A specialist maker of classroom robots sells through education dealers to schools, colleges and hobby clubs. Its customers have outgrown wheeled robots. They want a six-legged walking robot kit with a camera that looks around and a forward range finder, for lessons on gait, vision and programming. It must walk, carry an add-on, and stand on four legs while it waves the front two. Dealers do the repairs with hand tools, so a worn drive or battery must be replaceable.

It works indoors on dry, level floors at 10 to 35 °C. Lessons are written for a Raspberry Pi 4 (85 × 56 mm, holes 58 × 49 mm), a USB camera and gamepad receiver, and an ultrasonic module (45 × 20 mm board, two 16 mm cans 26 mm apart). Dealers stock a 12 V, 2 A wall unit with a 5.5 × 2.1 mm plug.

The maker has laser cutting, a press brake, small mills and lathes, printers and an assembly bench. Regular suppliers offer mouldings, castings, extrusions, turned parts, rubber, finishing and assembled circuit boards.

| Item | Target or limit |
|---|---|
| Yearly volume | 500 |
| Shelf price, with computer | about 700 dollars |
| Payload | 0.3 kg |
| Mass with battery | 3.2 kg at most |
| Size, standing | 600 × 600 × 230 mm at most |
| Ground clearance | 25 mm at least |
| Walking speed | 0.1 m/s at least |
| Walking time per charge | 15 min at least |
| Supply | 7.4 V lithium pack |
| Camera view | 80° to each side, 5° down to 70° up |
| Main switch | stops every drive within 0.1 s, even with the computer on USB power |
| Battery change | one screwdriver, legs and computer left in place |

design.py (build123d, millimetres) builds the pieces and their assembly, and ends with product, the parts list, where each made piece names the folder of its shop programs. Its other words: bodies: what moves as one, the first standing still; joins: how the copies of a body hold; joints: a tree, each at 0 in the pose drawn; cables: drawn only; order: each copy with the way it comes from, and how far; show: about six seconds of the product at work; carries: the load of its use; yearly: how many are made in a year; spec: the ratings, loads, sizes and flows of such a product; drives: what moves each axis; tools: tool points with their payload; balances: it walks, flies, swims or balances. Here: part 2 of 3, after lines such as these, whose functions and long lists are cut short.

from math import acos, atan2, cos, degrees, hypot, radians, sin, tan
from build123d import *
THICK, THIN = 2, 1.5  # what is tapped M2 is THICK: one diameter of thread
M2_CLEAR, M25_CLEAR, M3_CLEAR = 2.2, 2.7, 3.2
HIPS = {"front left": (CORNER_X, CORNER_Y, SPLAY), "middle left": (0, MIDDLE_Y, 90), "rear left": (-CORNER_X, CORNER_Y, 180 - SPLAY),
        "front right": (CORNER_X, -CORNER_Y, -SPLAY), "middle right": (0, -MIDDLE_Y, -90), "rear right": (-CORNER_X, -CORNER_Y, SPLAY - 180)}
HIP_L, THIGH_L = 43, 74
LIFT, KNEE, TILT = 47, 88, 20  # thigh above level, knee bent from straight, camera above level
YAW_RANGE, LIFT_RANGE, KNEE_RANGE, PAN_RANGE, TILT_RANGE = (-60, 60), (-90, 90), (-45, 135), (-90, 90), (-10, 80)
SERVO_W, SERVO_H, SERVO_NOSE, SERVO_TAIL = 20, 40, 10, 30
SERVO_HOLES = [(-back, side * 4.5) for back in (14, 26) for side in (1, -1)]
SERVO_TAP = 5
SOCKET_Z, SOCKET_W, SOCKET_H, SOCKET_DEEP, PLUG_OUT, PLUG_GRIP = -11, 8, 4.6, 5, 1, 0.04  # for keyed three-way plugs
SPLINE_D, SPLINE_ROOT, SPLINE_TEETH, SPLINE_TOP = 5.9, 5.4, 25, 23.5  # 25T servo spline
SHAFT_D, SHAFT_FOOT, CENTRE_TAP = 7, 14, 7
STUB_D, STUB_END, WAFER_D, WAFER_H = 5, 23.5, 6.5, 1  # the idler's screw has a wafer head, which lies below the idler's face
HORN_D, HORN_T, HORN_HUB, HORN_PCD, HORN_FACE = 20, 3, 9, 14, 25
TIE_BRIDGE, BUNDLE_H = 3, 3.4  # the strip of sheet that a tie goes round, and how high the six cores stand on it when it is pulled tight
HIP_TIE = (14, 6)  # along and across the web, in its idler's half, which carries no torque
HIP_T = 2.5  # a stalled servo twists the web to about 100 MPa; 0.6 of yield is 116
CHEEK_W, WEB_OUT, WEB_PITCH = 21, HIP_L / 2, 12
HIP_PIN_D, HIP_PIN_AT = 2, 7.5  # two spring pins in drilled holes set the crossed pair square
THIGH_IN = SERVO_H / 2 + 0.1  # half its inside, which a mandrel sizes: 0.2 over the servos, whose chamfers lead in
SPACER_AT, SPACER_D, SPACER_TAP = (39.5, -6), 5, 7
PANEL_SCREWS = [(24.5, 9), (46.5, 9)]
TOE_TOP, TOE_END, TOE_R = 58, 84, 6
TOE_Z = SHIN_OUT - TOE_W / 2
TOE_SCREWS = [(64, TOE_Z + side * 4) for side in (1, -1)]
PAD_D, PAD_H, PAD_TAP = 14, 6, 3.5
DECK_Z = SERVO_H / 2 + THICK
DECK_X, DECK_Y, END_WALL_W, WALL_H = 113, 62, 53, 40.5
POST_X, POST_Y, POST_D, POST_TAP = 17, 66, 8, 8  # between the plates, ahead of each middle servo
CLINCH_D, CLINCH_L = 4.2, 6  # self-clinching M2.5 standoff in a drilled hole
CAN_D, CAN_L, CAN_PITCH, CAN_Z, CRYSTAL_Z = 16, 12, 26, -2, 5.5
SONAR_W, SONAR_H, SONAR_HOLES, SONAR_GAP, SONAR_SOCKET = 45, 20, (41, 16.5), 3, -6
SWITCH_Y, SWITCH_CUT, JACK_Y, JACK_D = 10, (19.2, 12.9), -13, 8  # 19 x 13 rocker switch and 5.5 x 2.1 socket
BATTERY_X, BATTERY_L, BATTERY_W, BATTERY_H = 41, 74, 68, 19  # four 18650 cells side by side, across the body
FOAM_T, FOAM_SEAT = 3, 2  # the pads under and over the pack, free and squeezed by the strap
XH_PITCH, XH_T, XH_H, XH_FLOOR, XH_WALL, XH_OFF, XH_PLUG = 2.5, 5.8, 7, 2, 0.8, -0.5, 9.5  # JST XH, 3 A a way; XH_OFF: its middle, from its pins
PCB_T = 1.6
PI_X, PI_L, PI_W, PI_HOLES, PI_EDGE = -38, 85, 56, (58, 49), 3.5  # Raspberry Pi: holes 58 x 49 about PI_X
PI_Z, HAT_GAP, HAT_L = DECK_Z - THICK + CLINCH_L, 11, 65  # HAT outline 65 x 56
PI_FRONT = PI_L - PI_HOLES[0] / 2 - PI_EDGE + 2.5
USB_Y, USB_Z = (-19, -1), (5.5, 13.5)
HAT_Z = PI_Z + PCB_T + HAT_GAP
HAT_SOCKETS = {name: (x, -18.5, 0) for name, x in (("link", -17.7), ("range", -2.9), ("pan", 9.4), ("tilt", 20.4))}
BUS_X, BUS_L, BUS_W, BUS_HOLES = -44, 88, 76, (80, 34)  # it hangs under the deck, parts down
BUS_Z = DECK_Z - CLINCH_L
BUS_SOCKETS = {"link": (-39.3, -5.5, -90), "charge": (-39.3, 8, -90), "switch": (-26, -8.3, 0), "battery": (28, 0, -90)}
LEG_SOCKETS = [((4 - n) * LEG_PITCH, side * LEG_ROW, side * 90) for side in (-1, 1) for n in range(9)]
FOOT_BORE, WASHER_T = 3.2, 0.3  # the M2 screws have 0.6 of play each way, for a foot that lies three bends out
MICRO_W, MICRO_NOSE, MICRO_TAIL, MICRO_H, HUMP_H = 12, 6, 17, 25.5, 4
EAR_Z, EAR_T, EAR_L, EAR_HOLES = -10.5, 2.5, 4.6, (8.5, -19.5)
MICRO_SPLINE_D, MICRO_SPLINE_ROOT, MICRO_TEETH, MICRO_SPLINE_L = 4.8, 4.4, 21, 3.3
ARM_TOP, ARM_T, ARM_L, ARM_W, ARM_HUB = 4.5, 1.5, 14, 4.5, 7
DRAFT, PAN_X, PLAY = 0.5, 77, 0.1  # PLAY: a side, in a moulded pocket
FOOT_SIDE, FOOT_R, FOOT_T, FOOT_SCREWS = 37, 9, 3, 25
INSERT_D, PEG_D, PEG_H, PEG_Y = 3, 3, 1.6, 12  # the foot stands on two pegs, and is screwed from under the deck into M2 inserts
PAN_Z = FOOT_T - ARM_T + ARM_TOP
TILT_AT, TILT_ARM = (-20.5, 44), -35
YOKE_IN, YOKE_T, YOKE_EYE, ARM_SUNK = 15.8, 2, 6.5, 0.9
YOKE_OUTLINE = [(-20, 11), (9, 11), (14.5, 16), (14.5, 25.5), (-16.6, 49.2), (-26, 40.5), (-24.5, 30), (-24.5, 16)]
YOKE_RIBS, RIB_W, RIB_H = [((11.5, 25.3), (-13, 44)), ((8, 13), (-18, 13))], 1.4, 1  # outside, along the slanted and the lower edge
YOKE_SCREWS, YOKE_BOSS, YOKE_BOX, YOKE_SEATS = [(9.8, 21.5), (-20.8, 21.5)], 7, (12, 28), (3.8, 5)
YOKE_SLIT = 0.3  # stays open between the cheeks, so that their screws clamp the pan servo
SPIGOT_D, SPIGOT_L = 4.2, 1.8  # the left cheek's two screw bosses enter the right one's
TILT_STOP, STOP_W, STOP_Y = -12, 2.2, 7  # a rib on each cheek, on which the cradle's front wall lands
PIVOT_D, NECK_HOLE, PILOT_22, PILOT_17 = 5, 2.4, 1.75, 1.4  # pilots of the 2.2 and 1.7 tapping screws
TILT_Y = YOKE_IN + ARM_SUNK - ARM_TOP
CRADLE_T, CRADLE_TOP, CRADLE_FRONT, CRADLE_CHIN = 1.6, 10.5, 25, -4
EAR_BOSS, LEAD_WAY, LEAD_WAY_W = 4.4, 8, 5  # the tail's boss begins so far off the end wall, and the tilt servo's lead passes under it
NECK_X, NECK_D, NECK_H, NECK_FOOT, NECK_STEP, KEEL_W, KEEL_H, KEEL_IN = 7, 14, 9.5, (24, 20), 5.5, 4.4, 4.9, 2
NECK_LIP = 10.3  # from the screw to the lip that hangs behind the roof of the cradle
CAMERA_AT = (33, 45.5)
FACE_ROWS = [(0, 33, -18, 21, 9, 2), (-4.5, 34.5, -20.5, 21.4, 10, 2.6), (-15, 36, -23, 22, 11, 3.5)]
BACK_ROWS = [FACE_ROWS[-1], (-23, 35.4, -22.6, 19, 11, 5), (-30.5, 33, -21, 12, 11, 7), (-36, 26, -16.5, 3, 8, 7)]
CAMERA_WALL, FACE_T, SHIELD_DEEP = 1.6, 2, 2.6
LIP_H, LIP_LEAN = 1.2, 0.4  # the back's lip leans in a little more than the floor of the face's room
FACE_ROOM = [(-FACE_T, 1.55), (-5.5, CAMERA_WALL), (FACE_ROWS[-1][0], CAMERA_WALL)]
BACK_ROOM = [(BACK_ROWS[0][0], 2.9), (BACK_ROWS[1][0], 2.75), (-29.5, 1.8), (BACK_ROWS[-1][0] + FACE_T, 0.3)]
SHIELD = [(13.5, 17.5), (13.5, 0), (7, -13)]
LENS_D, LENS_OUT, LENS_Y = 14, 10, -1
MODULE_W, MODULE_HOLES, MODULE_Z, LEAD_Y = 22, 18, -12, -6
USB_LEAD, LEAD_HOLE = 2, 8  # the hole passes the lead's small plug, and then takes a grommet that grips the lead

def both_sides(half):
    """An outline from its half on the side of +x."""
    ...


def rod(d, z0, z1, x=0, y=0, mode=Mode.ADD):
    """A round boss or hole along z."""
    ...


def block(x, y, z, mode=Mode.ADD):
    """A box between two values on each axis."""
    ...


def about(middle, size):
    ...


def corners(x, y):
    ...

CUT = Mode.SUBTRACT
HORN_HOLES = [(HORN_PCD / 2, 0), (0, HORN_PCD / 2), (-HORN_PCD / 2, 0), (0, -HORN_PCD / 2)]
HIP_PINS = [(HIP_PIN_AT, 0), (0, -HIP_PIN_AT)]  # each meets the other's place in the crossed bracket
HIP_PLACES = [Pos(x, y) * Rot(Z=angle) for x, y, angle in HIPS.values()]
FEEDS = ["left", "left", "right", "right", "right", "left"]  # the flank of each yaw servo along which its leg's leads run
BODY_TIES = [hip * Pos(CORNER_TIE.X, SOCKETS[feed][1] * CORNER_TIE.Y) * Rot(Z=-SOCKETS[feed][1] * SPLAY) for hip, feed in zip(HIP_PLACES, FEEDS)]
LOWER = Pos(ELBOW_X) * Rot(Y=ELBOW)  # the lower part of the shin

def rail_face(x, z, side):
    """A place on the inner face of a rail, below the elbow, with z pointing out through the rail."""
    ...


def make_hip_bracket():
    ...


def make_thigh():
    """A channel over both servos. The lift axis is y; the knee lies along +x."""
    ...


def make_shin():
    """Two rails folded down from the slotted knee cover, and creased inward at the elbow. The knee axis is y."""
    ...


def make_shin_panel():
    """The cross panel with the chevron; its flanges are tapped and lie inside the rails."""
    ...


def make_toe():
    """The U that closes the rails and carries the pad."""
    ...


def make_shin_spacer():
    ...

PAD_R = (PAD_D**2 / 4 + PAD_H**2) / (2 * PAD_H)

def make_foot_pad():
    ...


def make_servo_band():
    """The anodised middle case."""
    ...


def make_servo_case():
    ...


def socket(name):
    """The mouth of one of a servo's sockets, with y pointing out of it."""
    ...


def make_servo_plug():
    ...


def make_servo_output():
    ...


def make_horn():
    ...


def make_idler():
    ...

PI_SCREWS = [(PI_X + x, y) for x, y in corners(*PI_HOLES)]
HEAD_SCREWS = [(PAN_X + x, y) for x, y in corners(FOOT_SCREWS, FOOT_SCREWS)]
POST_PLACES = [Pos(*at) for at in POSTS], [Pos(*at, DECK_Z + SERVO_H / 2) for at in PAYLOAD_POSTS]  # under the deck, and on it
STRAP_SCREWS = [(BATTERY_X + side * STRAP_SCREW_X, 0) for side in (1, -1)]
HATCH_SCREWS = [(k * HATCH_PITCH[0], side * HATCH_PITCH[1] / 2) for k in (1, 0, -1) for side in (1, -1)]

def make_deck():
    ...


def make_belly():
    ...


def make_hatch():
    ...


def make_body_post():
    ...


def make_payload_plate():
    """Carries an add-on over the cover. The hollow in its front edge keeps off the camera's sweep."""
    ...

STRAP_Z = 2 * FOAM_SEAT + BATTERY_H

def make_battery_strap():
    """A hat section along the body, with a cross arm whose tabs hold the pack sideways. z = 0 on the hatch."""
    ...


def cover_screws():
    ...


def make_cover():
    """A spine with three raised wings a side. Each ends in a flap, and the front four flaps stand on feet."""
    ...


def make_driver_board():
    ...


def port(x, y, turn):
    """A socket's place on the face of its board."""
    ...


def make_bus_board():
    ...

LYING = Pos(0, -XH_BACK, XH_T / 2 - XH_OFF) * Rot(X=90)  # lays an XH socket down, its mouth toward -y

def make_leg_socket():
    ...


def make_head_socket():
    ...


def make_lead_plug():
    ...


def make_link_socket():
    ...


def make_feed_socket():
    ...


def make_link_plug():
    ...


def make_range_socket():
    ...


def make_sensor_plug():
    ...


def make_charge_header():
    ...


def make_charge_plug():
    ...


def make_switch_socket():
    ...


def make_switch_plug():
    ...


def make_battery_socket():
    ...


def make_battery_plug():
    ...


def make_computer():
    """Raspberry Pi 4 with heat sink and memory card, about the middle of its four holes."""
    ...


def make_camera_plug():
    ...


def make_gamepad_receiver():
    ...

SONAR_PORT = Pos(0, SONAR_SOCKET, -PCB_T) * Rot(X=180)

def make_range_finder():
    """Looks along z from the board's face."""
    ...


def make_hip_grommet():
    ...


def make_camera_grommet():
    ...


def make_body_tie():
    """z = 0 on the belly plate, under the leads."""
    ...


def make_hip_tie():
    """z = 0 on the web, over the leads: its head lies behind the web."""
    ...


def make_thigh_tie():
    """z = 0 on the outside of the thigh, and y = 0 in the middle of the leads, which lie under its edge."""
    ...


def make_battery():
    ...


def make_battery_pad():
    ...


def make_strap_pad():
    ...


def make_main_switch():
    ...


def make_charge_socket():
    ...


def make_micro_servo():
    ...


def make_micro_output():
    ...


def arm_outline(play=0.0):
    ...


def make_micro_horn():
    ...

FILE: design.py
def make_head_foot():
    with BuildPart() as part:
        with BuildSketch():
            RectangleRounded(FOOT_SIDE, FOOT_SIDE, FOOT_R)
        extrude(amount=FOOT_T, taper=3)
        fillet(part.edges().group_by(Axis.Z)[-1], 0.8)
        extrude(Pos(Z=FOOT_T - ARM_T) * arm_outline(PLAY), ARM_T, mode=CUT)
        rod(M2_CLEAR, 0, FOOT_T, mode=CUT)
        for x, y in corners(FOOT_SCREWS, FOOT_SCREWS):
            rod(INSERT_D, 0, FOOT_T, x, y, CUT)
        with BuildSketch():
            with Locations((0, PEG_Y), (0, -PEG_Y)):
                Circle(PEG_D / 2)
        extrude(amount=-PEG_H, taper=DRAFT)
        chamfer(part.edges().group_by(Axis.Z)[0], 0.4)
    return part.part


def yoke_half(screw_hole, seat, spigots):
    """A cheek with its half of the box that grips the pan servo. It is drawn as the right one, which stands toward -y."""
    inside, ears = Plane.XZ.offset(YOKE_IN), (PAN_Z - EAR_Z - EAR_T, PAN_Z - EAR_Z)
    landing = [Vector(TILT_AT) + Vector(CRADLE_FRONT - x, CRADLE_CHIN).rotate(Axis.Z, TILT_STOP) for x in (0, STOP_W)]
    with BuildPart() as part:
        with BuildSketch(inside) as cheek:
            Polygon(*YOKE_OUTLINE, align=None)
            fillet(cheek.vertices().filter_by_position(Axis.Y, 0, 35), 3)
            with Locations(TILT_AT):
                Circle(YOKE_EYE)
        extrude(amount=YOKE_T)
        with BuildSketch(inside.offset(YOKE_T)):
            for a, b in YOKE_RIBS:
                SlotCenterPoint((Vector(a) + Vector(b)) / 2, b, RIB_W)
        extrude(amount=RIB_H, taper=3)
        middle, length = ((MICRO_NOSE - MICRO_TAIL) / 2, sum(YOKE_BOX) / 2), MICRO_NOSE + MICRO_TAIL
        with BuildSketch(inside):
            with Locations(middle):
                RectangleRounded(length + 2 * YOKE_T, YOKE_BOX[1] - YOKE_BOX[0], 1.5)
        extrude(amount=YOKE_SLIT / 2 - YOKE_IN, taper=DRAFT)
        for screw in YOKE_SCREWS:
            with BuildSketch(inside):
                with Locations(screw):
                    Circle(YOKE_BOSS / 2)
            extrude(amount=YOKE_SLIT / 2 - YOKE_IN, taper=DRAFT)
        with BuildSketch(inside):
            Polygon(*landing, *[(corner.X, YOKE_BOX[1] - 1) for corner in reversed(landing)], align=None)
        extrude(amount=STOP_Y - YOKE_IN, taper=DRAFT)
        with BuildSketch(Plane.XZ):
            with Locations(middle):
                Rectangle(length + 4 * PLAY, YOKE_BOX[1] - YOKE_BOX[0] - 2 * YOKE_T + 0.1)
        extrude(amount=YOKE_IN, taper=DRAFT, mode=CUT)
        with BuildSketch(Plane.XZ):
            with Locations(middle):
                Rectangle(length + 4 * PLAY, PAN_Z + MICRO_H)
        extrude(amount=MICRO_W / 2, taper=DRAFT, mode=CUT)
        with BuildSketch(Plane.XZ):
            with Locations((middle[0], sum(ears) / 2)):
                Rectangle(length + 2 * EAR_L + 2, EAR_T + 4 * PLAY)
        extrude(amount=MICRO_W / 2, taper=DRAFT, mode=CUT)
        with BuildSketch(Plane.XZ.offset(YOKE_SLIT / 2)):
            with Locations(YOKE_SCREWS):
                Circle(SPIGOT_D / 2 + (0 if spigots else PLAY))
        if spigots:
            extrude(amount=-SPIGOT_L, taper=DRAFT)
            chamfer(part.edges().group_by(Axis.Y)[-1], 0.4)
        else:
            extrude(amount=SPIGOT_L, taper=DRAFT, mode=CUT)
        for screw in YOKE_SCREWS:
            with BuildSketch(inside.offset(YOKE_T)):
                with Locations(screw):
                    Circle(2.35)
            extrude(amount=seat - YOKE_IN - YOKE_T, taper=DRAFT, mode=CUT)
            with BuildSketch(Plane.XZ):
                with Locations(screw):
                    Circle(screw_hole / 2)
            extrude(amount=seat, both=True, mode=CUT)
    return part.part


def make_right_cheek():
    with BuildPart() as part:
        add(yoke_half(NECK_HOLE, YOKE_SEATS[0], spigots=False))
        with BuildSketch(Plane.XZ.offset(YOKE_IN)):
            with Locations(TILT_AT):
                Circle(PIVOT_D / 2 + 2 * PLAY)
        extrude(amount=YOKE_T, mode=CUT)
    return part.part


def make_left_cheek():
    eye = Plane((TILT_AT[0], YOKE_IN, TILT_AT[1]), (cos(radians(TILT_ARM)), 0, sin(radians(TILT_ARM))), (0, 1, 0))
    with BuildPart() as part:
        mirror(yoke_half(PILOT_22, YOKE_SEATS[1], spigots=True), Plane.XZ)
        extrude(eye * arm_outline(PLAY), ARM_SUNK, mode=CUT)
        inside = part.faces().filter_by(Plane.XZ).filter_by_position(Axis.Y, YOKE_IN - PLAY, YOKE_IN + PLAY)
        chamfer(inside.wires().sort_by_distance(eye.origin)[0].edges(), 0.3)  # leads the horn in
        with Locations(eye):
            Cylinder(M2_CLEAR / 2, 3 * YOKE_T, mode=CUT)
    return part.part


CRADLE_FLOOR = TILT_Y - MICRO_H - 3 * PLAY  # the inner face of the cradle's end wall, on y: the servo sits on its ears only
CRADLE_SLOPE = -CRADLE_FLOOR * tan(radians(DRAFT))  # what the draft takes off its roof under the neck


def lead_way():
    """The room under the tail's boss, open through the end wall."""
    start, end = MICRO_TAIL - 0.2, CRADLE_FRONT - YOKE_T
    with BuildPart() as part:
        with BuildSketch(Plane.XZ.offset(CRADLE_T - CRADLE_FLOOR)):
            with Locations((start, 0)):
                Rectangle(end - start, LEAD_WAY_W, align=(Align.MIN, Align.CENTER))
        extrude(amount=-CRADLE_T - LEAD_WAY, taper=1)
    return part.part


def make_cradle(drilled=True):
    """Holds the tilt servo by its ears and carries the neck. The servo slides in from below, its lead under the tail's boss. The tilt axis is y."""
    floor, top, front, wall, chin = Plane.XZ.offset(-CRADLE_FLOOR), CRADLE_TOP, CRADLE_FRONT, YOKE_T, CRADLE_CHIN
    boss, rear = TILT_Y + EAR_Z - CRADLE_FLOOR, NECK_X - NECK_LIP
    with BuildPart() as part:
        with BuildSketch(floor):
            Polygon((-11.5, -2.5), (-7, -6), (19, -6), (front - wall - 0.5, chin), (front, chin), (front, top - 3), (front - 3, top), (-8, top), (-11.5, 2.5), align=None)
        extrude(amount=CRADLE_T)
        with BuildSketch(floor.offset(CRADLE_T)):
            Circle(PIVOT_D / 2)
        extrude(amount=YOKE_IN + YOKE_T + CRADLE_FLOOR - CRADLE_T)
        chamfer(part.edges().group_by(Axis.Y)[0], 0.5)
        with BuildSketch(floor):  # cores the pivot
            Circle(1)
        extrude(amount=2.6, taper=1, mode=CUT)
        with BuildSketch(floor):
            Polygon((front - wall, chin), (front, chin), (front, top - 3), (front - 3, top), (rear, top), (rear, top - wall), (front - 3.8, top - wall),
                    (front - wall, top - 3.8), align=None)
        extrude(amount=2 * CRADLE_FLOOR, taper=DRAFT)
        for x in EAR_HOLES:
            with BuildSketch(floor):
                with Locations((-x, 0)):
                    Circle(EAR_BOSS / 2)
                    if x < 0:
                        Rectangle(front - wall / 2 + x, 2.4, align=(Align.MIN, Align.CENTER))
            extrude(amount=-boss, taper=DRAFT)
            with BuildSketch(floor.offset(-boss)):
                with Locations((-x, 0)):
                    Circle(PILOT_17 / 2)
            extrude(amount=5, mode=CUT)
        with BuildSketch(floor.offset(CRADLE_T)):  # cores the nose's boss
            with Locations((-EAR_HOLES[0], 0)):
                Circle(1.1)
        extrude(amount=-10, taper=1, mode=CUT)
        add(lead_way(), mode=CUT)
        if drilled:
            rod(NECK_HOLE, top - wall - 1, top, NECK_X, mode=CUT)
    return part.part


def make_neck():
    """z = 0 on the cradle's roof, whose draft its foot follows. Its lip keys it to the cradle, and its slot keys the camera."""
    wall, start = CAMERA_WALL, Plane.XY.offset(-0.5)
    with BuildPart() as part:
        for inset, mode in ((0, Mode.ADD), (wall, CUT)):
            with BuildSketch(start):
                RectangleRounded(NECK_FOOT[0] - 2 * inset, NECK_FOOT[1] - 2 * inset, 5 - inset)
            extrude(amount=NECK_STEP + 0.5 - inset, taper=8, mode=mode)
            with BuildSketch(start):
                Circle(NECK_D / 2 - inset)
            extrude(amount=NECK_H + 0.5 + (-wall if inset else KEEL_IN), taper=1, mode=mode)
        with Locations(Pos(Z=NECK_H) * Rot(Y=DRAFT)):
            Box(NECK_FOOT[0], KEEL_W + 2 * PLAY, 2 * KEEL_IN, align=(Align.CENTER, Align.CENTER, Align.MIN), mode=CUT)
        with BuildSketch(Plane.XY.offset(NECK_H - wall)):
            Circle(2.7)
        extrude(amount=wall - NECK_H - 0.5, taper=1)
        with BuildSketch(start):
            Circle(1.35)
        extrude(amount=NECK_H + 0.5, taper=DRAFT, mode=CUT)
        split(bisect_by=Plane(Rot(X=-DRAFT)))
        block((0.2 - NECK_FOOT[0] / 2, -NECK_LIP), about(0, NECK_FOOT[1] / 2), (-wall, 0.3))
    return part.part


def camera_section(row, inset=0.0):
    z, width, bottom, top, low, high = row
    with BuildSketch(Plane.XY.offset(z)) as sketch:
        with Locations((0, (bottom + top) / 2)):
            Rectangle(width - 2 * inset, top - bottom - 2 * inset)
        fillet(sketch.vertices().group_by(Axis.Y)[0], low - inset)
        fillet(sketch.vertices().group_by(Axis.Y)[-1], max(high - inset, 0.6))
    return sketch.sketch


CAMERA_SPLIT = FACE_ROWS[-1][0]
CAMERA_SCREWS = [(x, LENS_Y + y) for x, y in corners(MODULE_HOLES, MODULE_HOLES)]
CAMERA_SEAT = MODULE_Z - PCB_T - 2.4
KEEL_Z = NECK_X - CAMERA_AT[0]
KEEL_Y = CRADLE_TOP - CRADLE_SLOPE + NECK_H - CAMERA_AT[1] - (CAMERA_SPLIT - KEEL_Z) * tan(radians(DRAFT))  # at the rim


def shield(grow=0.0):
    """The outline of the hollow round the lens."""
    with BuildSketch() as sketch:
        Polygon(*both_sides(SHIELD), align=None)
        fillet(sketch.vertices(), 3)
        if grow:
            offset(amount=grow)
    return sketch.sketch


def make_camera_face():
    with BuildPart() as part:
        loft([camera_section(row) for row in FACE_ROWS])
        loft([camera_section((z, *row[1:]), inset) for row, (z, inset) in zip(FACE_ROWS, FACE_ROOM)], ruled=True, mode=CUT)
        extrude(Pos(Z=-FACE_T) * shield(0.7), -SHIELD_DEEP, taper=25)
        extrude(shield(), -SHIELD_DEEP, taper=25, mode=CUT)
        rod(LENS_D + 0.3, -FACE_T - SHIELD_DEEP, 0, y=LENS_Y, mode=CUT)
        for x, y in CAMERA_SCREWS:
            root = -FACE_T - (SHIELD_DEEP if y > LENS_Y else 0)
            with BuildSketch(Plane.XY.offset(root)):
                with Locations((x, y)):
                    Circle(1.8)
            extrude(amount=MODULE_Z - root, taper=1)
            with BuildSketch(Plane.XY.offset(MODULE_Z)):
                with Locations((x, y)):
                    Circle(PILOT_17 / 2)
            extrude(amount=-MODULE_Z - FACE_T - SHIELD_DEEP + 0.3, taper=DRAFT, mode=CUT)
    return part.part


def make_camera_back(drilled=True):
    rim, lip, end = BACK_ROWS[0], BACK_ROOM[0][1], BACK_ROWS[-1][0]
    with BuildPart() as tubes:
        with BuildSketch(Plane.XY.offset(end)):
            with Locations(CAMERA_SCREWS):
                Circle(3.6)
        extrude(amount=MODULE_Z - PCB_T - end, taper=1)
    with BuildPart() as room:
        loft([camera_section((z, *row[1:]), inset) for row, (z, inset) in zip(BACK_ROWS, BACK_ROOM)], ruled=True)
        add(tubes.part, mode=CUT)
    with BuildPart() as part:
        loft([camera_section(row) for row in BACK_ROWS])
        add(room.part, mode=CUT)
        loft([camera_section(rim, CAMERA_WALL + PLAY), camera_section((CAMERA_SPLIT + LIP_H, *rim[1:]), CAMERA_WALL + PLAY + LIP_LEAN)])
        extrude(camera_section(rim, lip), LIP_H, mode=CUT)
        add(tubes.part.split(Plane.XY.offset(CAMERA_SPLIT)))
        with BuildSketch(Plane.XY.offset(CAMERA_SPLIT)):
            with Locations((0, KEEL_Y)):
                Rectangle(KEEL_W, KEEL_H, align=(Align.CENTER, Align.MIN))
        extrude(amount=KEEL_Z - 3.5 - CAMERA_SPLIT, taper=DRAFT)
        with BuildSketch(Plane.XY.offset(end)):
            with Locations(CAMERA_SCREWS):
                Circle(1.95)
        extrude(amount=CAMERA_SEAT - end, taper=DRAFT, mode=CUT)
        for x, y in CAMERA_SCREWS:
            rod(1.9, CAMERA_SEAT, MODULE_Z, x, y, CUT)
        rod(LEAD_HOLE, end, end + 2 * FACE_T, y=LEAD_Y, mode=CUT)
        if drilled:
            with BuildSketch(Plane.XZ.offset(-KEEL_Y)):
                with Locations((0, KEEL_Z)):
                    Circle(PILOT_22 / 2)
            extrude(amount=-2 * KEEL_H, mode=CUT)
    return part.part


def make_camera_module():
    """720p USB camera with an M12 lens, in the camera's coordinates."""
    with BuildPart() as part:
        block(about(0, MODULE_W), about(LENS_Y, MODULE_W), (MODULE_Z - PCB_T, MODULE_Z))
        fillet(part.edges().filter_by(Axis.Z), 1.5)
        block(about(0, 13), about(LENS_Y, 13), (MODULE_Z, MODULE_Z + 4))
        rod(LENS_D, MODULE_Z + 4, LENS_OUT, y=LENS_Y)
        chamfer(part.edges().sort_by(Axis.Z)[-1], 0.8)
        with Locations((0, LENS_Y, LENS_OUT)):
            Cone(2.5, 5.2, 1.8, align=(Align.CENTER, Align.CENTER, Align.MAX), mode=CUT)
        block(about(0, 8), about(LEAD_Y, 3.5), (MODULE_Z - PCB_T, MODULE_Z - PCB_T - 4))
        for x, y in CAMERA_SCREWS:
            rod(2, MODULE_Z - PCB_T, MODULE_Z, x, y, CUT)
    return part.part


# ---------------------------------------------------------------- standard parts
def screw(d, length, head, height):
    """A cross-recessed pan head."""
    with BuildPart() as part:
        rod(head, 0, height)
        fillet(part.edges().sort_by(Axis.Z)[-1], 0.55 * height)
        rod(d, -length, 0)
        for x, y in ((0.5, 0.12), (0.12, 0.5)):
            block(about(0, x * head), about(0, y * head), (0.4 * height, height), CUT)
    return part.part


def hexagon(flats, length, bore, stud=0):
    """A nut or spacer on z = 0; with a stud below it, its bore is blind."""
    with BuildPart() as part:
        with BuildSketch():
            RegularPolygon(flats / 2, 6, major_radius=False)
        extrude(amount=length)
        rod(bore, length - (stud + 1 if stud else length), length, mode=CUT)
        if stud:
            rod(bore, -stud, 0)
    return part.part


def sleeve(outer, length, bore):
    with BuildPart() as part:
        rod(outer, 0, length)
        rod(bore, 0, length, mode=CUT)
    return part.part


def spring_pin(d, length):
    """As fitted, about its middle."""
    with BuildPart() as part:
        Cylinder(d / 2, length)
        chamfer(part.edges().filter_by(GeomType.CIRCLE), 0.35, 0.12)
        Hole(0.3 * d)
        block((0, d), about(0, 0.15), about(0, length), CUT)
    return part.part


# ---------------------------------------------------------------- places
THIGH_ON_HIP, SHIN_ON_THIGH = Pos(HIP_L) * Rot(Y=-LIFT), Pos(THIGH_L) * Rot(Y=KNEE)
PAD_ON_SHIN = LOWER * Pos(TOE_END, 0, TOE_Z) * Rot(Y=90)
BODY = Pos(Z=PAD_R - (THIGH_ON_HIP * SHIN_ON_THIGH * PAD_ON_SHIN * Pos(Z=PAD_H - PAD_R)).position.Z)  # the pads touch the floor
LEGS = [BODY * hip for hip in HIP_PLACES]
THIGHS = [leg * THIGH_ON_HIP for leg in LEGS]
SHINS = [thigh * SHIN_ON_THIGH for thigh in THIGHS]
ACROSS, FLIP, BACK = Rot(X=90), Rot(X=180), Rot(Z=180)
# three a leg: yaw, lift, knee
CASES = [at for leg, thigh in zip(LEGS, THIGHS) for at in (leg, thigh * ACROSS * BACK, thigh * Pos(THIGH_L) * ACROSS)]
HORNS = [at for leg, shin in zip(LEGS, SHINS) for at in (leg, leg * Pos(HIP_L) * ACROSS * BACK, shin * ACROSS)]
SIDES = (Pos(), FLIP)
# each servo has a lead of its own, so that no plug carries more than one motor's current
PLUGS = [CASES[3 * k + n] * socket(name) for k, feed in enumerate(FEEDS) for n, name in enumerate((feed, "left", "right"))]
ON_BELLY = Pos(Z=THICK - DECK_Z)
TIE_ON_HIP = Plane((WEB_OUT + HIP_T, HIP_TIE[0], -HIP_TIE[1]), (0, 0, -1), (-1, 0, 0)).location
TIE_ON_THIGH = Pos(THIGH_L / 2, THIGH_IN + THIN, -(SERVO_W + BUNDLE_H) / 2) * ACROSS
HEAD = BODY * Pos(PAN_X, 0, DECK_Z)
PAN_SERVO = HEAD * Pos(Z=PAN_Z) * FLIP
CRADLE = HEAD * Pos(TILT_AT[0], 0, TILT_AT[1]) * Rot(Y=-TILT)
TILT_SERVO = CRADLE * Pos(Y=TILT_Y) * Rot(X=-90) * BACK
TILT_HORN = HEAD * Pos(TILT_AT[0], TILT_Y, TILT_AT[1]) * Rot(Y=-TILT_ARM) * Rot(X=-90)
CAMERA = CRADLE * Plane((CAMERA_AT[0], 0, CAMERA_AT[1]), (0, 1, 0), (1, 0, 0)).location
SONAR = BODY * Plane((DECK_X - THICK - SONAR_GAP, 0, CAN_Z), (0, 1, 0), (1, 0, 0)).location
REAR_WALL = BODY * Plane((-DECK_X, 0, 0), (0, 1, 0), (-1, 0, 0)).location
COMPUTER, HAT, BUS = BODY * Pos(PI_X, 0, PI_Z), BODY * Pos(PI_X, 0, HAT_Z), BODY * Pos(BUS_X, 0, BUS_Z) * FLIP
BUS_PORTS, HAT_PORTS = [{name: pcb * port(*at) for name, at in sockets.items()} for pcb, sockets in ((BUS, BUS_SOCKETS), (HAT, HAT_SOCKETS))]
LEG_PORTS, HAT_PLUGS = [BUS * port(*at) for at in LEG_SOCKETS], {name: at * LYING for name, at in HAT_PORTS.items()}
FLOOR = BODY * Pos(BATTERY_X, 0, -DECK_Z)

if __name__ == "__main__":
    bracket, thigh, shin, panel, toe = make_hip_bracket(), make_thigh(), make_shin(), make_shin_panel(), make_toe()
    spacer, pad, case, band, output = make_shin_spacer(), make_foot_pad(), make_servo_case(), make_servo_band(), make_servo_output()
    horn, idler, micro, micro_output, micro_horn = make_horn(), make_idler(), make_micro_servo(), make_micro_output(), make_micro_horn()
    m2x4, m2x5, m2x6, m2x10 = [screw(2, length, 4, 1.6) for length in (4, 5, 6, 10)]
    m25x5, m25x8 = [screw(2.5, length, 5, 2.1) for length in (5, 8)]
    m3x5, m3x6, m3x8 = [screw(3, length, 5.6, 2.4) for length in (5, 6, 8)]
    st17x6, st17x8, st22x9, st22x16 = screw(1.7, 6, 3.2, 1.4), screw(1.7, 8, 3.2, 1.4), screw(2.2, 9.5, 4.2, 1.8), screw(2.2, 16, 4.2, 1.8)
    nut2, nut25, hat_post = hexagon(4, 1.6, 2), hexagon(5, 2, 2.5), hexagon(4.5, HAT_GAP, 2.5, 6)
    standoff, distance, washer = sleeve(CLINCH_D, CLINCH_L, 2.5), sleeve(4, SONAR_GAP, M2_CLEAR), sleeve(5, WASHER_T, M2_CLEAR)
    plug, hip_grommet, hip_pin, wafer = make_servo_plug(), make_hip_grommet(), spring_pin(HIP_PIN_D, 2 * HIP_T), screw(3, 6, WAFER_D, WAFER_H)
    body_post, insert, leg_socket, head_socket = make_body_post(), sleeve(INSERT_D, -FOOT_T, 2), make_leg_socket(), make_head_socket()
    lead_plug, link_plug, sensor_plug = make_lead_plug(), make_link_plug(), make_sensor_plug()
    body_tie, hip_tie, thigh_tie = make_body_tie(), make_hip_tie(), make_thigh_tie()
    assembly = Compound(children=[
        BODY * make_deck(),  # Deck-1
        BODY * make_belly(),  # Belly plate-1
        BODY * Pos(Z=DECK_Z) * make_cover(),  # Cover-1
        *[at * bracket for k, at in enumerate(HORNS) if k % 3 < 2],  # Hip bracket
        *[at * thigh for at in THIGHS],  # Thigh
        *[at * shin for at in SHINS],  # Shin
        *[at * LOWER * panel for at in SHINS],  # Shin panel
        *[at * LOWER * toe for at in SHINS],  # Toe
        *[at * Pos(SPACER_AT[0], 0, SPACER_AT[1]) * ACROSS * spacer for at in SHINS],  # Shin spacer
        *[at * PAD_ON_SHIN * pad for at in SHINS],  # Foot pad
        *[at * case for at in CASES],  # Servo case
        *[at * band for at in CASES],  # Servo band
        *[at * output for at in HORNS],  # Servo output
        *[at * horn for at in HORNS],  # Horn
        *[at * FLIP * idler for at in HORNS],  # Idler
        *[at * plug for at in PLUGS],  # Servo plug
        *[at * Pos(Z=HORN_FACE) * m3x6 for at in HORNS],  # Centre screw
        *[at * FLIP * Pos(Z=STUB_END) * wafer for at in CASES],  # Idler screw
        *[at * side * Pos(x, y, HORN_FACE + (HIP_T if k % 3 < 2 else THICK)) * m25x5 for k, at in enumerate(HORNS) for side in SIDES for x, y in HORN_HOLES],  # Horn screw
        *[at * side * Pos(x, y, THIGH_IN + THIN if k % 3 else DECK_Z) * m2x6 for k, at in enumerate(CASES) for side in SIDES for x, y in SERVO_HOLES],  # Servo screw
        *[at * Pos(WEB_OUT - HIP_T, y, z) * Rot(Y=-90) * m25x8 for at in LEGS for y, z in corners(WEB_PITCH, WEB_PITCH)],  # Hip screw
        *[at * Pos(WEB_OUT + HIP_T, y, z) * Rot(Y=90) * nut25 for at in LEGS for y, z in corners(WEB_PITCH, WEB_PITCH)],  # Hip nut
        *[at * Pos(WEB_OUT, y, z) * Rot(Y=90) * hip_pin for at in LEGS for y, z in HIP_PINS],  # Hip pin
        *[at * Pos(WEB_OUT - HIP_T) * Rot(Y=-90) * hip_grommet for at in LEGS],  # Hip grommet
        *[BODY * at * ON_BELLY * body_tie for at in BODY_TIES],  # Body tie
        *[at * TIE_ON_HIP * hip_tie for at in LEGS],  # Hip tie
        *[at * TIE_ON_THIGH * thigh_tie for at in THIGHS],  # Thigh tie
        *[at * Pos(SPACER_AT[0], 0, SPACER_AT[1]) * ACROSS * side * Pos(Z=HORN_FACE + THICK) * m25x8 for at in SHINS for side in SIDES],  # Spacer screw
        *[at * LOWER * rail_face(x, z, side) * Pos(Z=THICK) * m2x4 for at in SHINS for side in (1, -1) for x, z in PANEL_SCREWS + TOE_SCREWS],  # Shin screw
        *[at * PAD_ON_SHIN * Pos(Z=-THICK) * FLIP * m3x5 for at in SHINS],  # Pad screw
        *[BODY * at * body_post for places in POST_PLACES for at in places],  # Body post
        *[BODY * at * side * Pos(Z=DECK_Z) * m3x8 for places in POST_PLACES for side in SIDES for at in places],  # Post screw
        BODY * make_payload_plate(),  # Payload plate-1
        BODY * make_hatch(),  # Hatch-1
        *[BODY * Pos(x, y, -DECK_Z - THICK) * FLIP * m2x4 for x, y in HATCH_SCREWS],  # Hatch screw
        FLOOR * make_battery_pad(),  # Battery pad-1
        FLOOR * Pos(Z=FOAM_SEAT) * make_battery(),  # Battery-1
        FLOOR * Pos(Z=STRAP_Z - FOAM_T) * make_strap_pad(),  # Strap pad-1
        FLOOR * make_battery_strap(),  # Battery strap-1
        *[BODY * Pos(x, y, THICK - DECK_Z) * m2x4 for x, y in STRAP_SCREWS],  # Strap screw
        *[pcb * Pos(x, y, -CLINCH_L) * standoff for pcb, holes in ((BUS, BUS_HOLES), (COMPUTER, PI_HOLES)) for x, y in corners(*holes)],  # Standoff
        BUS * make_bus_board(),  # Bus board-1
        *[at * leg_socket for at in LEG_PORTS],  # Leg socket
        BUS_PORTS["link"] * make_link_socket(),  # Link socket-1
        BUS_PORTS["charge"] * make_charge_header(),  # Charge header-1
        BUS_PORTS["charge"] * make_charge_plug(),  # Charge plug-1
        BUS_PORTS["switch"] * make_switch_socket(),  # Switch socket-1
        BUS_PORTS["switch"] * make_switch_plug(),  # Switch plug-1
        BUS_PORTS["battery"] * make_battery_socket(),  # Battery socket-1
        BUS_PORTS["battery"] * make_battery_plug(),  # Battery plug-1
        COMPUTER * make_computer(),  # Computer-1
        *[BODY * Pos(x, y, PI_Z + PCB_T) * hat_post for x, y in PI_SCREWS],  # Board post
        HAT * make_driver_board(),  # Driver board-1
        HAT_PORTS["link"] * make_feed_socket(),  # Feed socket-1
        HAT_PORTS["range"] * make_range_socket(),  # Range socket-1
        *[HAT_PORTS[name] * head_socket for name in ("pan", "tilt")],  # Head socket
        *[at * lead_plug for at in (*LEG_PORTS, HAT_PLUGS["pan"], HAT_PLUGS["tilt"])],  # Lead plug
        *[at * link_plug for at in (BUS_PORTS["link"], HAT_PLUGS["link"])],  # Link plug

        *[pcb * Pos(x, y, PCB_T) * m25x5 for pcb, holes in ((BUS, BUS_HOLES), (HAT, PI_HOLES)) for x, y in corners(*holes)],  # Board screw
        COMPUTER * Pos(PI_FRONT, USB_Y[0], USB_Z[1]) * make_camera_plug(),  # Camera plug-1
        COMPUTER * Pos(PI_FRONT, USB_Y[0], USB_Z[0]) * make_gamepad_receiver(),  # Gamepad receiver-1
        *[BODY * Pos(x, y, DECK_Z + THIN) * washer for x, y in cover_screws()],  # Cover washer
        *[BODY * Pos(x, y, DECK_Z + THIN + WASHER_T) * m2x4 for x, y in cover_screws()],  # Cover screw
        SONAR * make_range_finder(),  # Range finder-1
        *[at * sensor_plug for at in (SONAR * SONAR_PORT, HAT_PLUGS["range"])],  # Sensor plug
        *[SONAR * Pos(x, y) * distance for x, y in corners(*SONAR_HOLES)],  # Sensor spacer
        *[SONAR * Pos(x, y, SONAR_GAP + THICK) * m2x10 for x, y in corners(*SONAR_HOLES)],  # Sensor screw
        *[SONAR * Pos(x, y, -PCB_T) * FLIP * nut2 for x, y in corners(*SONAR_HOLES)],  # Sensor nut
        REAR_WALL * Pos(SWITCH_Y) * make_main_switch(),  # Main switch-1
        REAR_WALL * Pos(JACK_Y) * make_charge_socket(),  # Charge socket-1
        REAR_WALL * Pos(JACK_Y, 0, -THICK) * FLIP * Rot(Z=30) * hexagon(13, 4, JACK_D),  # Socket nut-1
        HEAD * make_head_foot(),  # Head foot-1
        *[BODY * Pos(x, y, DECK_Z + FOOT_T) * insert for x, y in HEAD_SCREWS],  # Foot insert
        *[BODY * Pos(x, y, DECK_Z - THICK) * FLIP * m2x5 for x, y in HEAD_SCREWS],  # Head screw
        *[at * micro for at in (PAN_SERVO, TILT_SERVO)],  # Micro servo
        *[at * micro_output for at in (PAN_SERVO, TILT_HORN)],  # Micro output
        *[at * micro_horn for at in (PAN_SERVO, TILT_HORN)],  # Micro horn
        *[at * Pos(Z=ARM_TOP + floor) * m2x6 for at, floor in ((PAN_SERVO, FOOT_T - ARM_T), (TILT_HORN, YOKE_T - ARM_SUNK))],  # Micro centre screw
        HEAD * make_left_cheek(),  # Left cheek-1
        HEAD * make_right_cheek(),  # Right cheek-1
        *[HEAD * Pos(x, -YOKE_SEATS[0], z) * ACROSS * st22x9 for x, z in YOKE_SCREWS],  # Cheek screw
        CRADLE * make_cradle(),  # Cradle-1
        *[TILT_SERVO * Pos(x, 0, EAR_Z + EAR_T) * st17x6 for x in EAR_HOLES],  # Ear screw
        CRADLE * Pos(NECK_X, 0, CRADLE_TOP - CRADLE_SLOPE) * make_neck(),  # Neck-1
        CRADLE * Pos(NECK_X, 0, CRADLE_TOP - YOKE_T + CRADLE_SLOPE) * FLIP * st22x16,  # Neck screw-1
        CAMERA * make_camera_face(),  # Camera face-1
        CAMERA * make_camera_back(),  # Camera back-1
        CAMERA * make_camera_module(),  # Camera module-1
        CAMERA * Pos(0, LEAD_Y, BACK_ROWS[-1][0]) * FLIP * make_camera_grommet(),  # Camera grommet-1
        *[CAMERA * Pos(x, y, CAMERA_SEAT) * FLIP * st17x8 for x, y in CAMERA_SCREWS],  # Camera screw
    ])

# ---------------------------------------------------------------- product
def copies(piece, count=1, k=0):
    """The names of the k-th set of count copies."""
    return [f"{piece}-{k * count + n + 1}" for n in range(count)]


def put(names, way=None, travel=40, frame=Pos()):
    """A step of the order; way is given in frame."""
    names = [names] if isinstance(names, str) else names
    return {"put": names, **({"from": direction(frame, way), "travel": travel} if way else {})}


def tie(names):
    return {**put(names), "in_place": "tied"}


def group(name, *steps):
    return {"group": name, "steps": list(steps)}


def point(frame, at=(0, 0, 0)):
    return [round(v, 3) for v in (frame * Pos(*at)).position]


def direction(frame, way):
    return [round(v, 5) for v in ((frame * Pos(*way)).position - frame.position).normalized()]


def tapped(d, pitch, start, end):
    return {"male": False, "d": d, "pitch": pitch, "from": list(start), "to": list(end)}


UP, DOWN, AHEAD, BEHIND, LEFT, RIGHT = (0, 0, 1), (0, 0, -1), (1, 0, 0), (-1, 0, 0), (0, 1, 0), (0, -1, 0)
SERVO = "serial bus servo 35 kg cm 270 deg 6 to 8.4 V, 40 x 20 x 40, two shafts, with stall protection after 2 s"
MICRO = "micro servo 1.8 kg cm 6 V, 23 x 12 x 29"
ANODISED = {"material": "aluminium 5052-H32", "finish": "#2b2c2e anodised aluminium"}
MOULDED = {"material": "ABS", "finish": "#1e1e20 plastic"}
BLACK_PLASTIC, BLACK_STEEL = "#1c1c1e plastic", "blackened steel"
made = lambda names, how: {name: {"folder": name.lower().replace(" ", "_"), **how} for name in names}
screws = lambda **sizes: {name.replace("_", " "): {"bought": size + " with locking patch" * size.startswith("ISO7045"), "finish": BLACK_STEEL} for name, size in sizes.items()}

pieces = {
    **made(["Deck", "Belly plate", "Hatch", "Cover", "Payload plate", "Battery strap", "Hip bracket", "Thigh", "Shin", "Shin panel", "Toe"], ANODISED),
    **made(["Head foot", "Left cheek", "Right cheek", "Cradle", "Neck", "Camera face", "Camera back"], MOULDED),
    **made(["Shin spacer"], {"material": "brass C360", "finish": "brass"}),
    **made(["Driver board", "Bus board"], {"material": "FR4", "finish": "#1d4f86 plastic"}),
    "Servo case": {"bought": SERVO, "finish": "#262628 plastic", "material": "PA6-GF30", "grams": 53,
                   "threads": [tapped(2, 0.4, (x, y, side * SERVO_H / 2), (x, y, side * (SERVO_H / 2 - SERVO_TAP))) for side in (1, -1) for x, y in SERVO_HOLES]
                   + [tapped(3, 0.5, (0, 0, -STUB_END), (0, 0, CENTRE_TAP - STUB_END))]},
    "Servo band": {"bought": SERVO, "finish": "#3f8be6 paint", "material": "aluminium 6063-T6", "grams": 5},
    "Servo output": {"bought": SERVO, "finish": "steel", "material": "steel C45", "grams": 2, "threads": [tapped(3, 0.5, (0, 0, SPLINE_TOP), (0, 0, SPLINE_TOP - CENTRE_TAP))]},
    **{name: {"bought": sold, "finish": "#1b1b1c anodised aluminium", "material": "aluminium 6061-T6", "grams": 2.5,
              "threads": [tapped(2.5, 0.45, (x, y, HORN_FACE), (x, y, HORN_FACE - HORN_T)) for x, y in HORN_HOLES]}
       for name, sold in (("Horn", "servo disc horn 25T, 20 mm, tapped M2.5"), ("Idler", "servo idler disc 20 mm, hard anodised"))},
    "Foot pad": {"bought": "rubber dome foot 14 x 6 with M3 insert", "finish": "black rubber", "material": "rubber", "grams": 1, "threads": [tapped(3, 0.5, (0, 0, 0), (0, 0, PAD_TAP))]},
    "Micro servo": {"bought": MICRO, "finish": BLACK_PLASTIC, "material": "ABS", "grams": 12},
    "Micro output": {"bought": MICRO, "finish": "brass", "material": "brass C360", "grams": 1, "threads": [tapped(2, 0.4, (0, 0, MICRO_SPLINE_L), (0, 0, MICRO_SPLINE_L - 6))]},
    "Micro horn": {"bought": "micro servo arm 21T", "finish": BLACK_PLASTIC, "material": "PA6", "grams": 0.3},
    "Camera module": {"bought": "USB camera module 720p 5 V 0.75 W with M12 lens", "finish": "#0e0e10 plastic", "material": "ABS", "grams": 8},
    "Camera plug": {"bought": "USB A plug on the camera's lead", "finish": BLACK_PLASTIC, "material": "PVC", "grams": 3},
    "Servo plug": {"bought": "keyed three-way plug 3 A on a servo lead", "finish": BLACK_PLASTIC, "material": "PA6", "grams": 0.3},
    "Hip grommet": {"bought": "split strain relief grommet for a 10 mm hole in 5 mm", "finish": "black rubber", "material": "rubber", "grams": 0.5},
    **{name: {"bought": "nylon cable tie 2.5 x 100, 80 N", "finish": BLACK_PLASTIC, "material": "PA6", "grams": 0.1} for name in ("Body tie", "Hip tie", "Thigh tie")},
    "Camera grommet": {"bought": "split strain relief grommet for an 8 mm hole", "finish": "black rubber", "material": "rubber", "grams": 0.3},
    **{name: {"bought": sold, "finish": "white plastic", "material": "PA6", "grams": grams} for name, sold, grams in (
        ("Leg socket", "JST B3B-XH-A upright three-way header 3 A", 0.3), ("Head socket", "JST S3B-XH-A lying three-way header 3 A", 0.4),
        ("Lead plug", "JST XHP-3 three-way plug 3 A on a servo lead", 0.3),
        ("Link socket", "JST B5B-XH-A upright five-way header 3 A", 0.5), ("Feed socket", "JST S5B-XH-A lying five-way header 3 A", 0.6),
        ("Link plug", "JST XHP-5 five-way plug 3 A on the link", 0.5),
        ("Range socket", "JST S4B-XH-A lying four-way header 3 A", 0.5), ("Sensor plug", "JST XH four-way plug on the range finder's lead", 0.4),
        ("Charge header", "JST B2B-XH-A upright two-way header 3 A", 0.2), ("Charge plug", "JST XHP-2 two-way plug 3 A", 0.2),
        ("Switch socket", "JST B4P-VH upright four-way header 10 A", 1.2), ("Switch plug", "JST VHR-4N four-way plug 10 A", 1.5))},
    **{name: {"bought": sold, "finish": "#e6b81e plastic", "material": "PA6", "grams": 4}
       for name, sold in (("Battery socket", "XT60IPW-M lying connector 30 A with signal pin"), ("Battery plug", "XT60I-F plug 30 A with signal pin"))},
    "Gamepad receiver": {"bought": "USB gamepad receiver 2.4 GHz", "finish": BLACK_PLASTIC, "material": "ABS", "grams": 2},
    "Computer": {"bought": "Raspberry Pi 4 B 4 GB 5 V 6 W with heat sink and memory card", "finish": "#2c3a2c plastic", "material": "FR4", "grams": 52},
    "Range finder": {"bought": "ultrasonic range finder 5 V 15 mA, 45 x 20", "finish": "aluminium", "material": "FR4", "grams": 9},
    "Battery": {"bought": "Li-ion pack 2S2P of 22 A 18650 cells, 7.4 V (8.4 V full) 4000 mAh, 30 A and 60 A for 5 s, with protection board and thermistor", "finish": "#2a66a8 plastic", "material": "PVC", "grams": 195},
    "Battery pad": {"bought": "self-adhesive foam pad 60 x 55 x 3", "finish": "black rubber", "material": "foam", "grams": 1.5},
    "Strap pad": {"bought": "self-adhesive foam pad 24 x 55 x 3", "finish": "black rubber", "material": "foam", "grams": 0.6},
    "Main switch": {"bought": "double-pole rocker switch 6 A, 21 x 15, four tabs", "finish": BLACK_PLASTIC, "material": "PA6", "grams": 5},  # a pole for the link, and one for the servo rail's gate
    "Charge socket": {"bought": "JACK 5.5x2.1"},
    "Socket nut": {"bought": "ISO4035 M8x1"},
    "Standoff": {"bought": f"STANDOFF M2.5x{CLINCH_L}"},
    "Board post": {"bought": "hexagon spacer M2.5 x 11, male and female", "finish": "nickel", "material": "brass C360", "grams": 1.5,
                   "threads": [tapped(2.5, 0.45, (0, 0, HAT_GAP), (0, 0, HAT_GAP - 7)), {**tapped(2.5, 0.45, (0, 0, 0), (0, 0, -6)), "male": True}]},
    "Body post": {"bought": "round aluminium spacer 8 x 40, tapped M3 at both ends", "finish": "aluminium", "material": "aluminium 6061-T6", "grams": 5,
                  "threads": [tapped(3, 0.5, (0, 0, side * SERVO_H / 2), (0, 0, side * (SERVO_H / 2 - POST_TAP))) for side in (1, -1)]},
    "Idler screw": {"bought": "wafer head screw M3x6, cross recess, with locking patch", "finish": BLACK_STEEL, "material": "cold-heading steel C10C", "grams": 0.5,
                    "threads": [{**tapped(3, 0.5, (0, 0, 0), (0, 0, -6)), "male": True}]},
    "Hip pin": {"bought": "slotted spring pin ISO 8752 2 x 5", "finish": BLACK_STEEL, "material": "spring steel", "grams": 0.08},
    "Foot insert": {"bought": "INSERT M2x3"},
    "Sensor spacer": {"bought": "nylon spacer 4 x 2.2 x 3", "finish": BLACK_PLASTIC, "material": "PA6", "grams": 0.03},
    **screws(Centre_screw="ISO7045 M3x6", Post_screw="ISO7045 M3x8", Horn_screw="ISO7045 M2.5x5", Servo_screw="ISO7045 M2x6", Hip_screw="ISO7045 M2.5x8",
             Hip_nut="ISO4032 M2.5", Spacer_screw="ISO7045 M2.5x8", Shin_screw="ISO7045 M2x4", Pad_screw="ISO7045 M3x5", Hatch_screw="ISO7045 M2x4", Cover_washer="ISO7089 M2",
             Strap_screw="ISO7045 M2x4", Board_screw="ISO7045 M2.5x5", Cover_screw="ISO7045 M2x4", Sensor_screw="ISO7045 M2x10", Sensor_nut="ISO4032 M2",
             Head_screw="ISO7045 M2x5", Micro_centre_screw="ISO7045 M2x6", Cheek_screw="TAPPING 2.2x9.5", Ear_screw="TAPPING 1.7x6",
             Neck_screw="TAPPING 2.2x16", Camera_screw="TAPPING 1.7x8"),
}

bodies, joints, drives, order, joins = {"body": ["Deck-1", "Payload plate-1"]}, [], [], [], []


def axis(name, on, moves, frame, way, span, drawn, by, rating):
    joints.append({"name": name, "type": "hinge", "on": on, "moves": moves, "at": point(frame), "axis": direction(frame, way), "range": [end - drawn for end in span]})
    drives.append({"joint": name, "by": by, **rating})


# Peak is the stall torque, and rated a third of it. With the payload, each lift servo holds 0.55 N m on six feet as drawn. Before it lifts
# a tripod, the robot draws its feet in by WALK_IN: the lone middle leg then holds 0.9 N m, where the wide stance would ask 1.5, and 1.1 in the wave.
LEG_RATING, HEAD_RATING = {"rated": 1.2, "peak": 3.4, "speed": 330}, {"rated": 0.06, "peak": 0.18, "speed": 600}
with_case = lambda n: [*[f"{piece}-{n + 1}" for piece in ("Servo case", "Servo band", "Idler screw", "Servo plug")], *copies("Servo screw", 8, n)]
with_horn = lambda n: [*[name for piece in ("Servo output", "Horn", "Idler", "Centre screw") for name in copies(piece, 1, n)], *copies("Horn screw", 8, n)]


def servo_group(n):
    return group(f"servo {n + 1}", put([f"Servo {part}-{n + 1}" for part in ("case", "band", "output")]),
                 put(f"Horn-{n + 1}", UP, 10, HORNS[n]), put(f"Idler-{n + 1}", DOWN, 10, HORNS[n]), put(f"Idler screw-{n + 1}", DOWN, 12, HORNS[n]))


def plug_in(k):
    return put(f"Servo plug-{k + 1}", LEFT, 7, PLUGS[k])


def servo_screws(n, side):
    return put(copies("Servo screw", 4, 2 * n + side), (UP, DOWN)[side], 10, CASES[n])


def fork_screws(n):
    return [put(f"Centre screw-{n + 1}", UP, 10, HORNS[n]), *[put(copies("Horn screw", 4, 2 * n + side), way, 10, HORNS[n]) for side, way in enumerate((UP, DOWN))]]


for k, leg in enumerate(HIPS):
    yaw, lift, knee, one = 3 * k, 3 * k + 1, 3 * k + 2, k + 1
    bodies[f"{leg} hip"] = [*copies("Hip bracket", 2, k), *copies("Hip screw", 4, k), *copies("Hip nut", 4, k), *copies("Hip pin", 2, k), f"Hip grommet-{one}", f"Hip tie-{one}",
                            *with_horn(yaw), *with_horn(lift)]
    bodies[f"{leg} thigh"] = [f"Thigh-{one}", f"Thigh tie-{one}", *with_case(lift), *with_case(knee)]
    bodies[f"{leg} shin"] = [*[f"{piece}-{one}" for piece in ("Shin", "Shin panel", "Toe", "Shin spacer", "Foot pad", "Pad screw")],
                             *copies("Spacer screw", 2, k), *copies("Shin screw", 8, k), *with_horn(knee)]
    joins += [[f"Hip grommet-{one}", name, "snap"] for name in copies("Hip bracket", 2, k)]
    joins += [[f"Body tie-{one}", "Belly plate-1", "tie"], [f"Hip tie-{one}", f"Hip bracket-{2 * k + 2}", "tie"], [f"Thigh tie-{one}", f"Thigh-{one}", "tie"]]
    joins += [[pin, name, "press"] for pin in copies("Hip pin", 2, k) for name in copies("Hip bracket", 2, k)]
    by = lambda n: [f"Servo case-{n + 1}", f"Servo output-{n + 1}"]
    axis(f"{leg} yaw", "body", f"{leg} hip", LEGS[k], UP, YAW_RANGE, 0, by(yaw), LEG_RATING)
    axis(f"{leg} lift", f"{leg} hip", f"{leg} thigh", THIGHS[k], RIGHT, LIFT_RANGE, LIFT, by(lift), LEG_RATING)
    axis(f"{leg} knee", f"{leg} thigh", f"{leg} shin", SHINS[k], LEFT, KNEE_RANGE, KNEE, by(knee), LEG_RATING)
    lower = SHINS[k] * LOWER
    order += [
        *[servo_group(n) for n in (yaw, lift, knee)],
        group(f"{leg} hip", put(f"Hip bracket-{2 * k + 2}"), put(copies("Hip pin", 2, k), BEHIND, 10, LEGS[k]), put(f"Hip bracket-{2 * k + 1}", BEHIND, 20, LEGS[k]),
              put(copies("Hip screw", 4, k), BEHIND, 12, LEGS[k]), put(copies("Hip nut", 4, k), AHEAD, 10, LEGS[k])),
        group(f"{leg} toe", put(f"Toe-{one}"), put(f"Foot pad-{one}", AHEAD, 10, lower), put(f"Pad screw-{one}", BEHIND, 10, lower)),
        group(f"{leg} shin", put(f"Shin-{one}"), put(f"Shin spacer-{one}", DOWN, 30, SHINS[k]), put(f"Shin panel-{one}", UP, 25, lower), put(f"@{leg} toe", UP, 25, lower),
              *[put(f"Spacer screw-{2 * k + n + 1}", way, 12, SHINS[k]) for n, way in enumerate((RIGHT, LEFT))],
              *[put(copies("Shin screw", 4, 2 * k + n), UP, 10, lower * rail_face(0, 0, side)) for n, side in enumerate((1, -1))]),
        group(f"{leg} leg", put(f"Thigh-{one}"), put(f"@servo {lift + 1}", DOWN, 30, THIGHS[k]), put(f"@servo {knee + 1}", DOWN, 30, THIGHS[k]),
              *[servo_screws(n, side) for n in (lift, knee) for side in (0, 1)],
              put(f"@{leg} hip", BEHIND, 35, LEGS[k]), *fork_screws(lift), put(f"@{leg} shin", AHEAD, 35, SHINS[k]), *fork_screws(knee),
              plug_in(lift), plug_in(knee), tie(f"Thigh tie-{one}"), tie(f"Hip tie-{one}"), put(f"Hip grommet-{one}", BEHIND, 10, LEGS[k])),
    ]

bodies["yoke"] = ["Micro servo-1", "Left cheek-1", "Right cheek-1", *copies("Cheek screw", 2), "Micro output-2", "Micro horn-2", "Micro centre screw-2"]
bodies["camera"] = ["Cradle-1", "Micro servo-2", *copies("Ear screw", 2), "Neck-1", "Neck screw-1", "Camera face-1", "Camera back-1", "Camera module-1",
                    "Camera grommet-1", *copies("Camera screw", 4)]
axis("pan", "body", "yoke", HEAD, UP, PAN_RANGE, 0, ["Micro servo-1", "Micro output-1"], HEAD_RATING)
axis("tilt", "yoke", "camera", CRADLE, RIGHT, TILT_RANGE, TILT, ["Micro servo-2", "Micro output-2"], HEAD_RATING)

# The standoffs are clinched: the sheet flows round a hexagon head, which isn't drawn
joins += [[name, "Deck-1", "press"] for name in copies("Standoff", 8)]
joins += [[name, "Head foot-1", "press"] for name in copies("Foot insert", 4)]
joins += [["Battery pad-1", "Hatch-1", "glue"], ["Strap pad-1", "Battery strap-1", "glue"], ["Camera grommet-1", "Camera back-1", "snap"],
          ["Micro servo-1", "Left cheek-1", "clamp"], ["Micro servo-1", "Right cheek-1", "clamp"],
          ["Main switch-1", "Deck-1", "snap"]]  # by its own spring clips, which aren't drawn
# Plugs hold by their contact springs and friction ramps, and pull out by hand
joins += [["Camera plug-1", "Computer-1", "press"], ["Gamepad receiver-1", "Computer-1", "press"], ["Sensor plug-1", "Range finder-1", "press"],
          *[[f"Servo plug-{n + 1}", f"Servo case-{n + 1}", "press"] for n in range(len(CASES))]]
# Each socket of a board, and the plug in it
ON_BUS = {**dict(zip(copies("Leg socket", len(CASES)), copies("Lead plug", len(CASES)))), "Link socket-1": "Link plug-1",
          "Charge header-1": "Charge plug-1", "Switch socket-1": "Switch plug-1", "Battery socket-1": "Battery plug-1"}
ON_HAT = {"Feed socket-1": "Link plug-2", "Range socket-1": "Sensor plug-2", "Head socket-1": "Lead plug-19", "Head socket-2": "Lead plug-20"}
joins += [join for name, sockets in (("Bus board-1", ON_BUS), ("Driver board-1", ON_HAT)) for each, plug in sockets.items()
          for join in ([each, name, "solder"], [plug, each, "press"])]

YAW_SERVOS = range(0, 3 * len(HIPS), 3)
order += [
    group("bus board", put("Bus board-1"), put(list(ON_BUS), DOWN, 10)),
    group("driver board", put("Driver board-1"), put(list(ON_HAT), UP, 10)),
    group("deck", put("Deck-1"), put(copies("Standoff", 4), UP, 10), put(copies("Standoff", 4, 1), DOWN, 10),
          put(copies("Body post", 6)[2:], UP, 20), put(copies("Post screw", 4, 2), DOWN, 25),
          put("@bus board", DOWN, 40), put(copies("Board screw", 4), DOWN, 25),
          put("Charge socket-1", BEHIND, 20), put("Socket nut-1", AHEAD, 15), put("Main switch-1", BEHIND, 25), put(["Charge plug-1", "Switch plug-1"], DOWN, 20),
          put(copies("Sensor screw", 4), AHEAD, 15), put(copies("Sensor spacer", 4), BEHIND, 15), put("Range finder-1", BEHIND, 20), put(copies("Sensor nut", 4), BEHIND, 10),
          put("Sensor plug-1", BEHIND, 10)),
    group("camera", put("Camera face-1"), put("Camera module-1", DOWN, 25, CAMERA), put("Camera back-1", DOWN, 20, CAMERA), put(copies("Camera screw", 4), DOWN, 25, CAMERA),
          put("Camera grommet-1", DOWN, 10, CAMERA),
          put("Neck-1", DOWN, 15, CRADLE), put("Cradle-1", DOWN, 15, CRADLE), put("Neck screw-1", DOWN, 30, CRADLE),
          put(["Micro servo-2", "Micro output-2"], DOWN, 20, CRADLE), put(copies("Ear screw", 2), LEFT, 20), put("Micro horn-2", LEFT, 10)),
    group("foot", put("Head foot-1"), put(copies("Foot insert", 4), UP, 10)),
    group("head foot", put(["Micro servo-1", "Micro output-1"]), put("Micro horn-1", DOWN, 10), put("@foot", DOWN, 10), put("Micro centre screw-1", DOWN, 10)),
    # The head is built on the bench, on its left cheek, and comes off the robot whole
    group("head", put("Left cheek-1"), put("@camera", RIGHT, 40), put("Micro centre screw-2", LEFT, 10), put("@head foot", RIGHT, 40),
          put("Right cheek-1", RIGHT, 25), put(copies("Cheek screw", 2), RIGHT, 25)),
    group("strap", put("Battery strap-1"), put("Strap pad-1", DOWN, 25)),
    group("hatch", put("Hatch-1"), put("Battery pad-1", UP, 10), put("Battery-1", UP, 20), put("@strap", UP, 25), put(copies("Strap screw", 2), UP, 25)),
    put("Belly plate-1"), put(copies("Body post", 2), UP, 10), put(copies("Post screw", 2, 1), DOWN, 12),
    *[each for n in YAW_SERVOS for each in (put(f"@servo {n + 1}", UP), servo_screws(n, 1), plug_in(n))],
    put("@deck", UP, 50), *[servo_screws(n, 0) for n in YAW_SERVOS], put(copies("Post screw", 2), UP, 12),
    put("Computer-1", UP, 20), put(copies("Board post", 4), UP, 20), put("@driver board", UP, 20), put(copies("Board screw", 4, 1), UP, 10),
    put("@head", UP, 20), put(copies("Head screw", 4), DOWN, 50),
    put(list(ON_HAT.values()), RIGHT, 20), put("Gamepad receiver-1", AHEAD, 15), put("Camera plug-1", AHEAD, 15),
    put("Cover-1", UP), put(copies("Cover washer", 4), UP, 5), put(copies("Cover screw", 4), UP, 30),
    put("Payload plate-1", UP, 20), put(copies("Post screw", 4, 1), UP, 12),
    *[each for k, leg in enumerate(HIPS) for each in (put(f"@{leg} leg", AHEAD, 35, LEGS[k]), *fork_screws(3 * k))],
    tie(copies("Body tie", len(HIPS))), put([*copies("Lead plug", len(CASES)), "Link plug-1"], DOWN, 40), put("Battery plug-1", AHEAD, 20),
    put("@hatch", DOWN, 35), put(copies("Hatch screw", 6), DOWN, 10),
]


def run(body, d, *corners):
    """A stretch of cable that is dressed along one body, through corners rounded to a little over three diameters."""
    corners, radius = [Vector(corner) for corner in corners], 3.4 * d
    ways = [(b - a).normalized() for a, b in zip(corners, corners[1:])]
    stops = [(corners[0], ways[0])]
    for corner, before, after in zip(corners[1:], ways, ways[1:]):
        reach = radius * tan(radians(before.get_angle(after)) / 2)
        stops += [(corner - before * reach, before), (corner + after * reach, after)]
    stops.append((corners[-1], ways[-1]))
    return [[body, [round(v, 2) for v in at], [round(v, 4) for v in way]] for k, (at, way) in enumerate(stops) if not k or (at - stops[k - 1][0]).length > 0.3]


def cable(d, *stretches, finish="black rubber"):
    """Each stretch is a body and its corners; between two stretches the cable hangs free."""
    return {"d": d, "finish": finish, "through": [stop for body, *corners in stretches for stop in run(body, d, *corners)]}


def on(frame, *corners):
    return [point(frame, corner) for corner in corners]


# The leads and their ways
RIBBON, SWITCH_WIRE, POWER_WIRE = 1.3, 1.6, 3.4  # 22, 20 and 14 AWG. RIBBON is a lead of one to five fine-stranded cores, drawn as thick as one
TURN = PLUG_OUT + 4.5  # where a lead turns outside a servo's flank
MICRO_LEAD = (-MICRO_TAIL, 0, 2.5 - MICRO_H)  # where it leaves a micro servo
XH_LEAD = (0, XH_OFF, XH_PLUG)  # where it leaves a plug
LANE, LANE_Z = BUS_W / 2 + 6, (SOCKET_Z, 0, -3)  # beside the bus board and the pack: the yaw, lift and knee servos' leads
# A leg's two moving leads are held at the body's tie, the hip's grommet and tie, and the thigh's tie; nothing pulls at a plug.
# The yaw's loop is 82 long, from the body's tie to the grommet, and 69 would be taut at the end of the range.
# The lift's loop is 90 long, from the hip's tie to the thigh's, and 75 would be taut. It hangs outboard, and swings clear under the hip as the leg is lowered.
TIE_RUN = 8  # the straight before and after a tie
FLANK, ARCH = SERVO_W / 2 + 3.5, (-11, 7)  # the yaw's loop: how far from the servo's middle it lies, and the x and z of its rise
ROUND_NOSE, PAST_NUTS = 13.8, 29.3  # where the leads turn into the grommet, and out of it between the hip's nuts
LIFT_LOOP = [(36, 22, -24), (44, 24, -24)]  # its lowest stretch, on the hip
HAT_LANE = -PI_W / 2 - 6.8  # between the driver board and the cover's flaps
CAMERA_LOOP = BACK_ROWS[-1][0] - 8
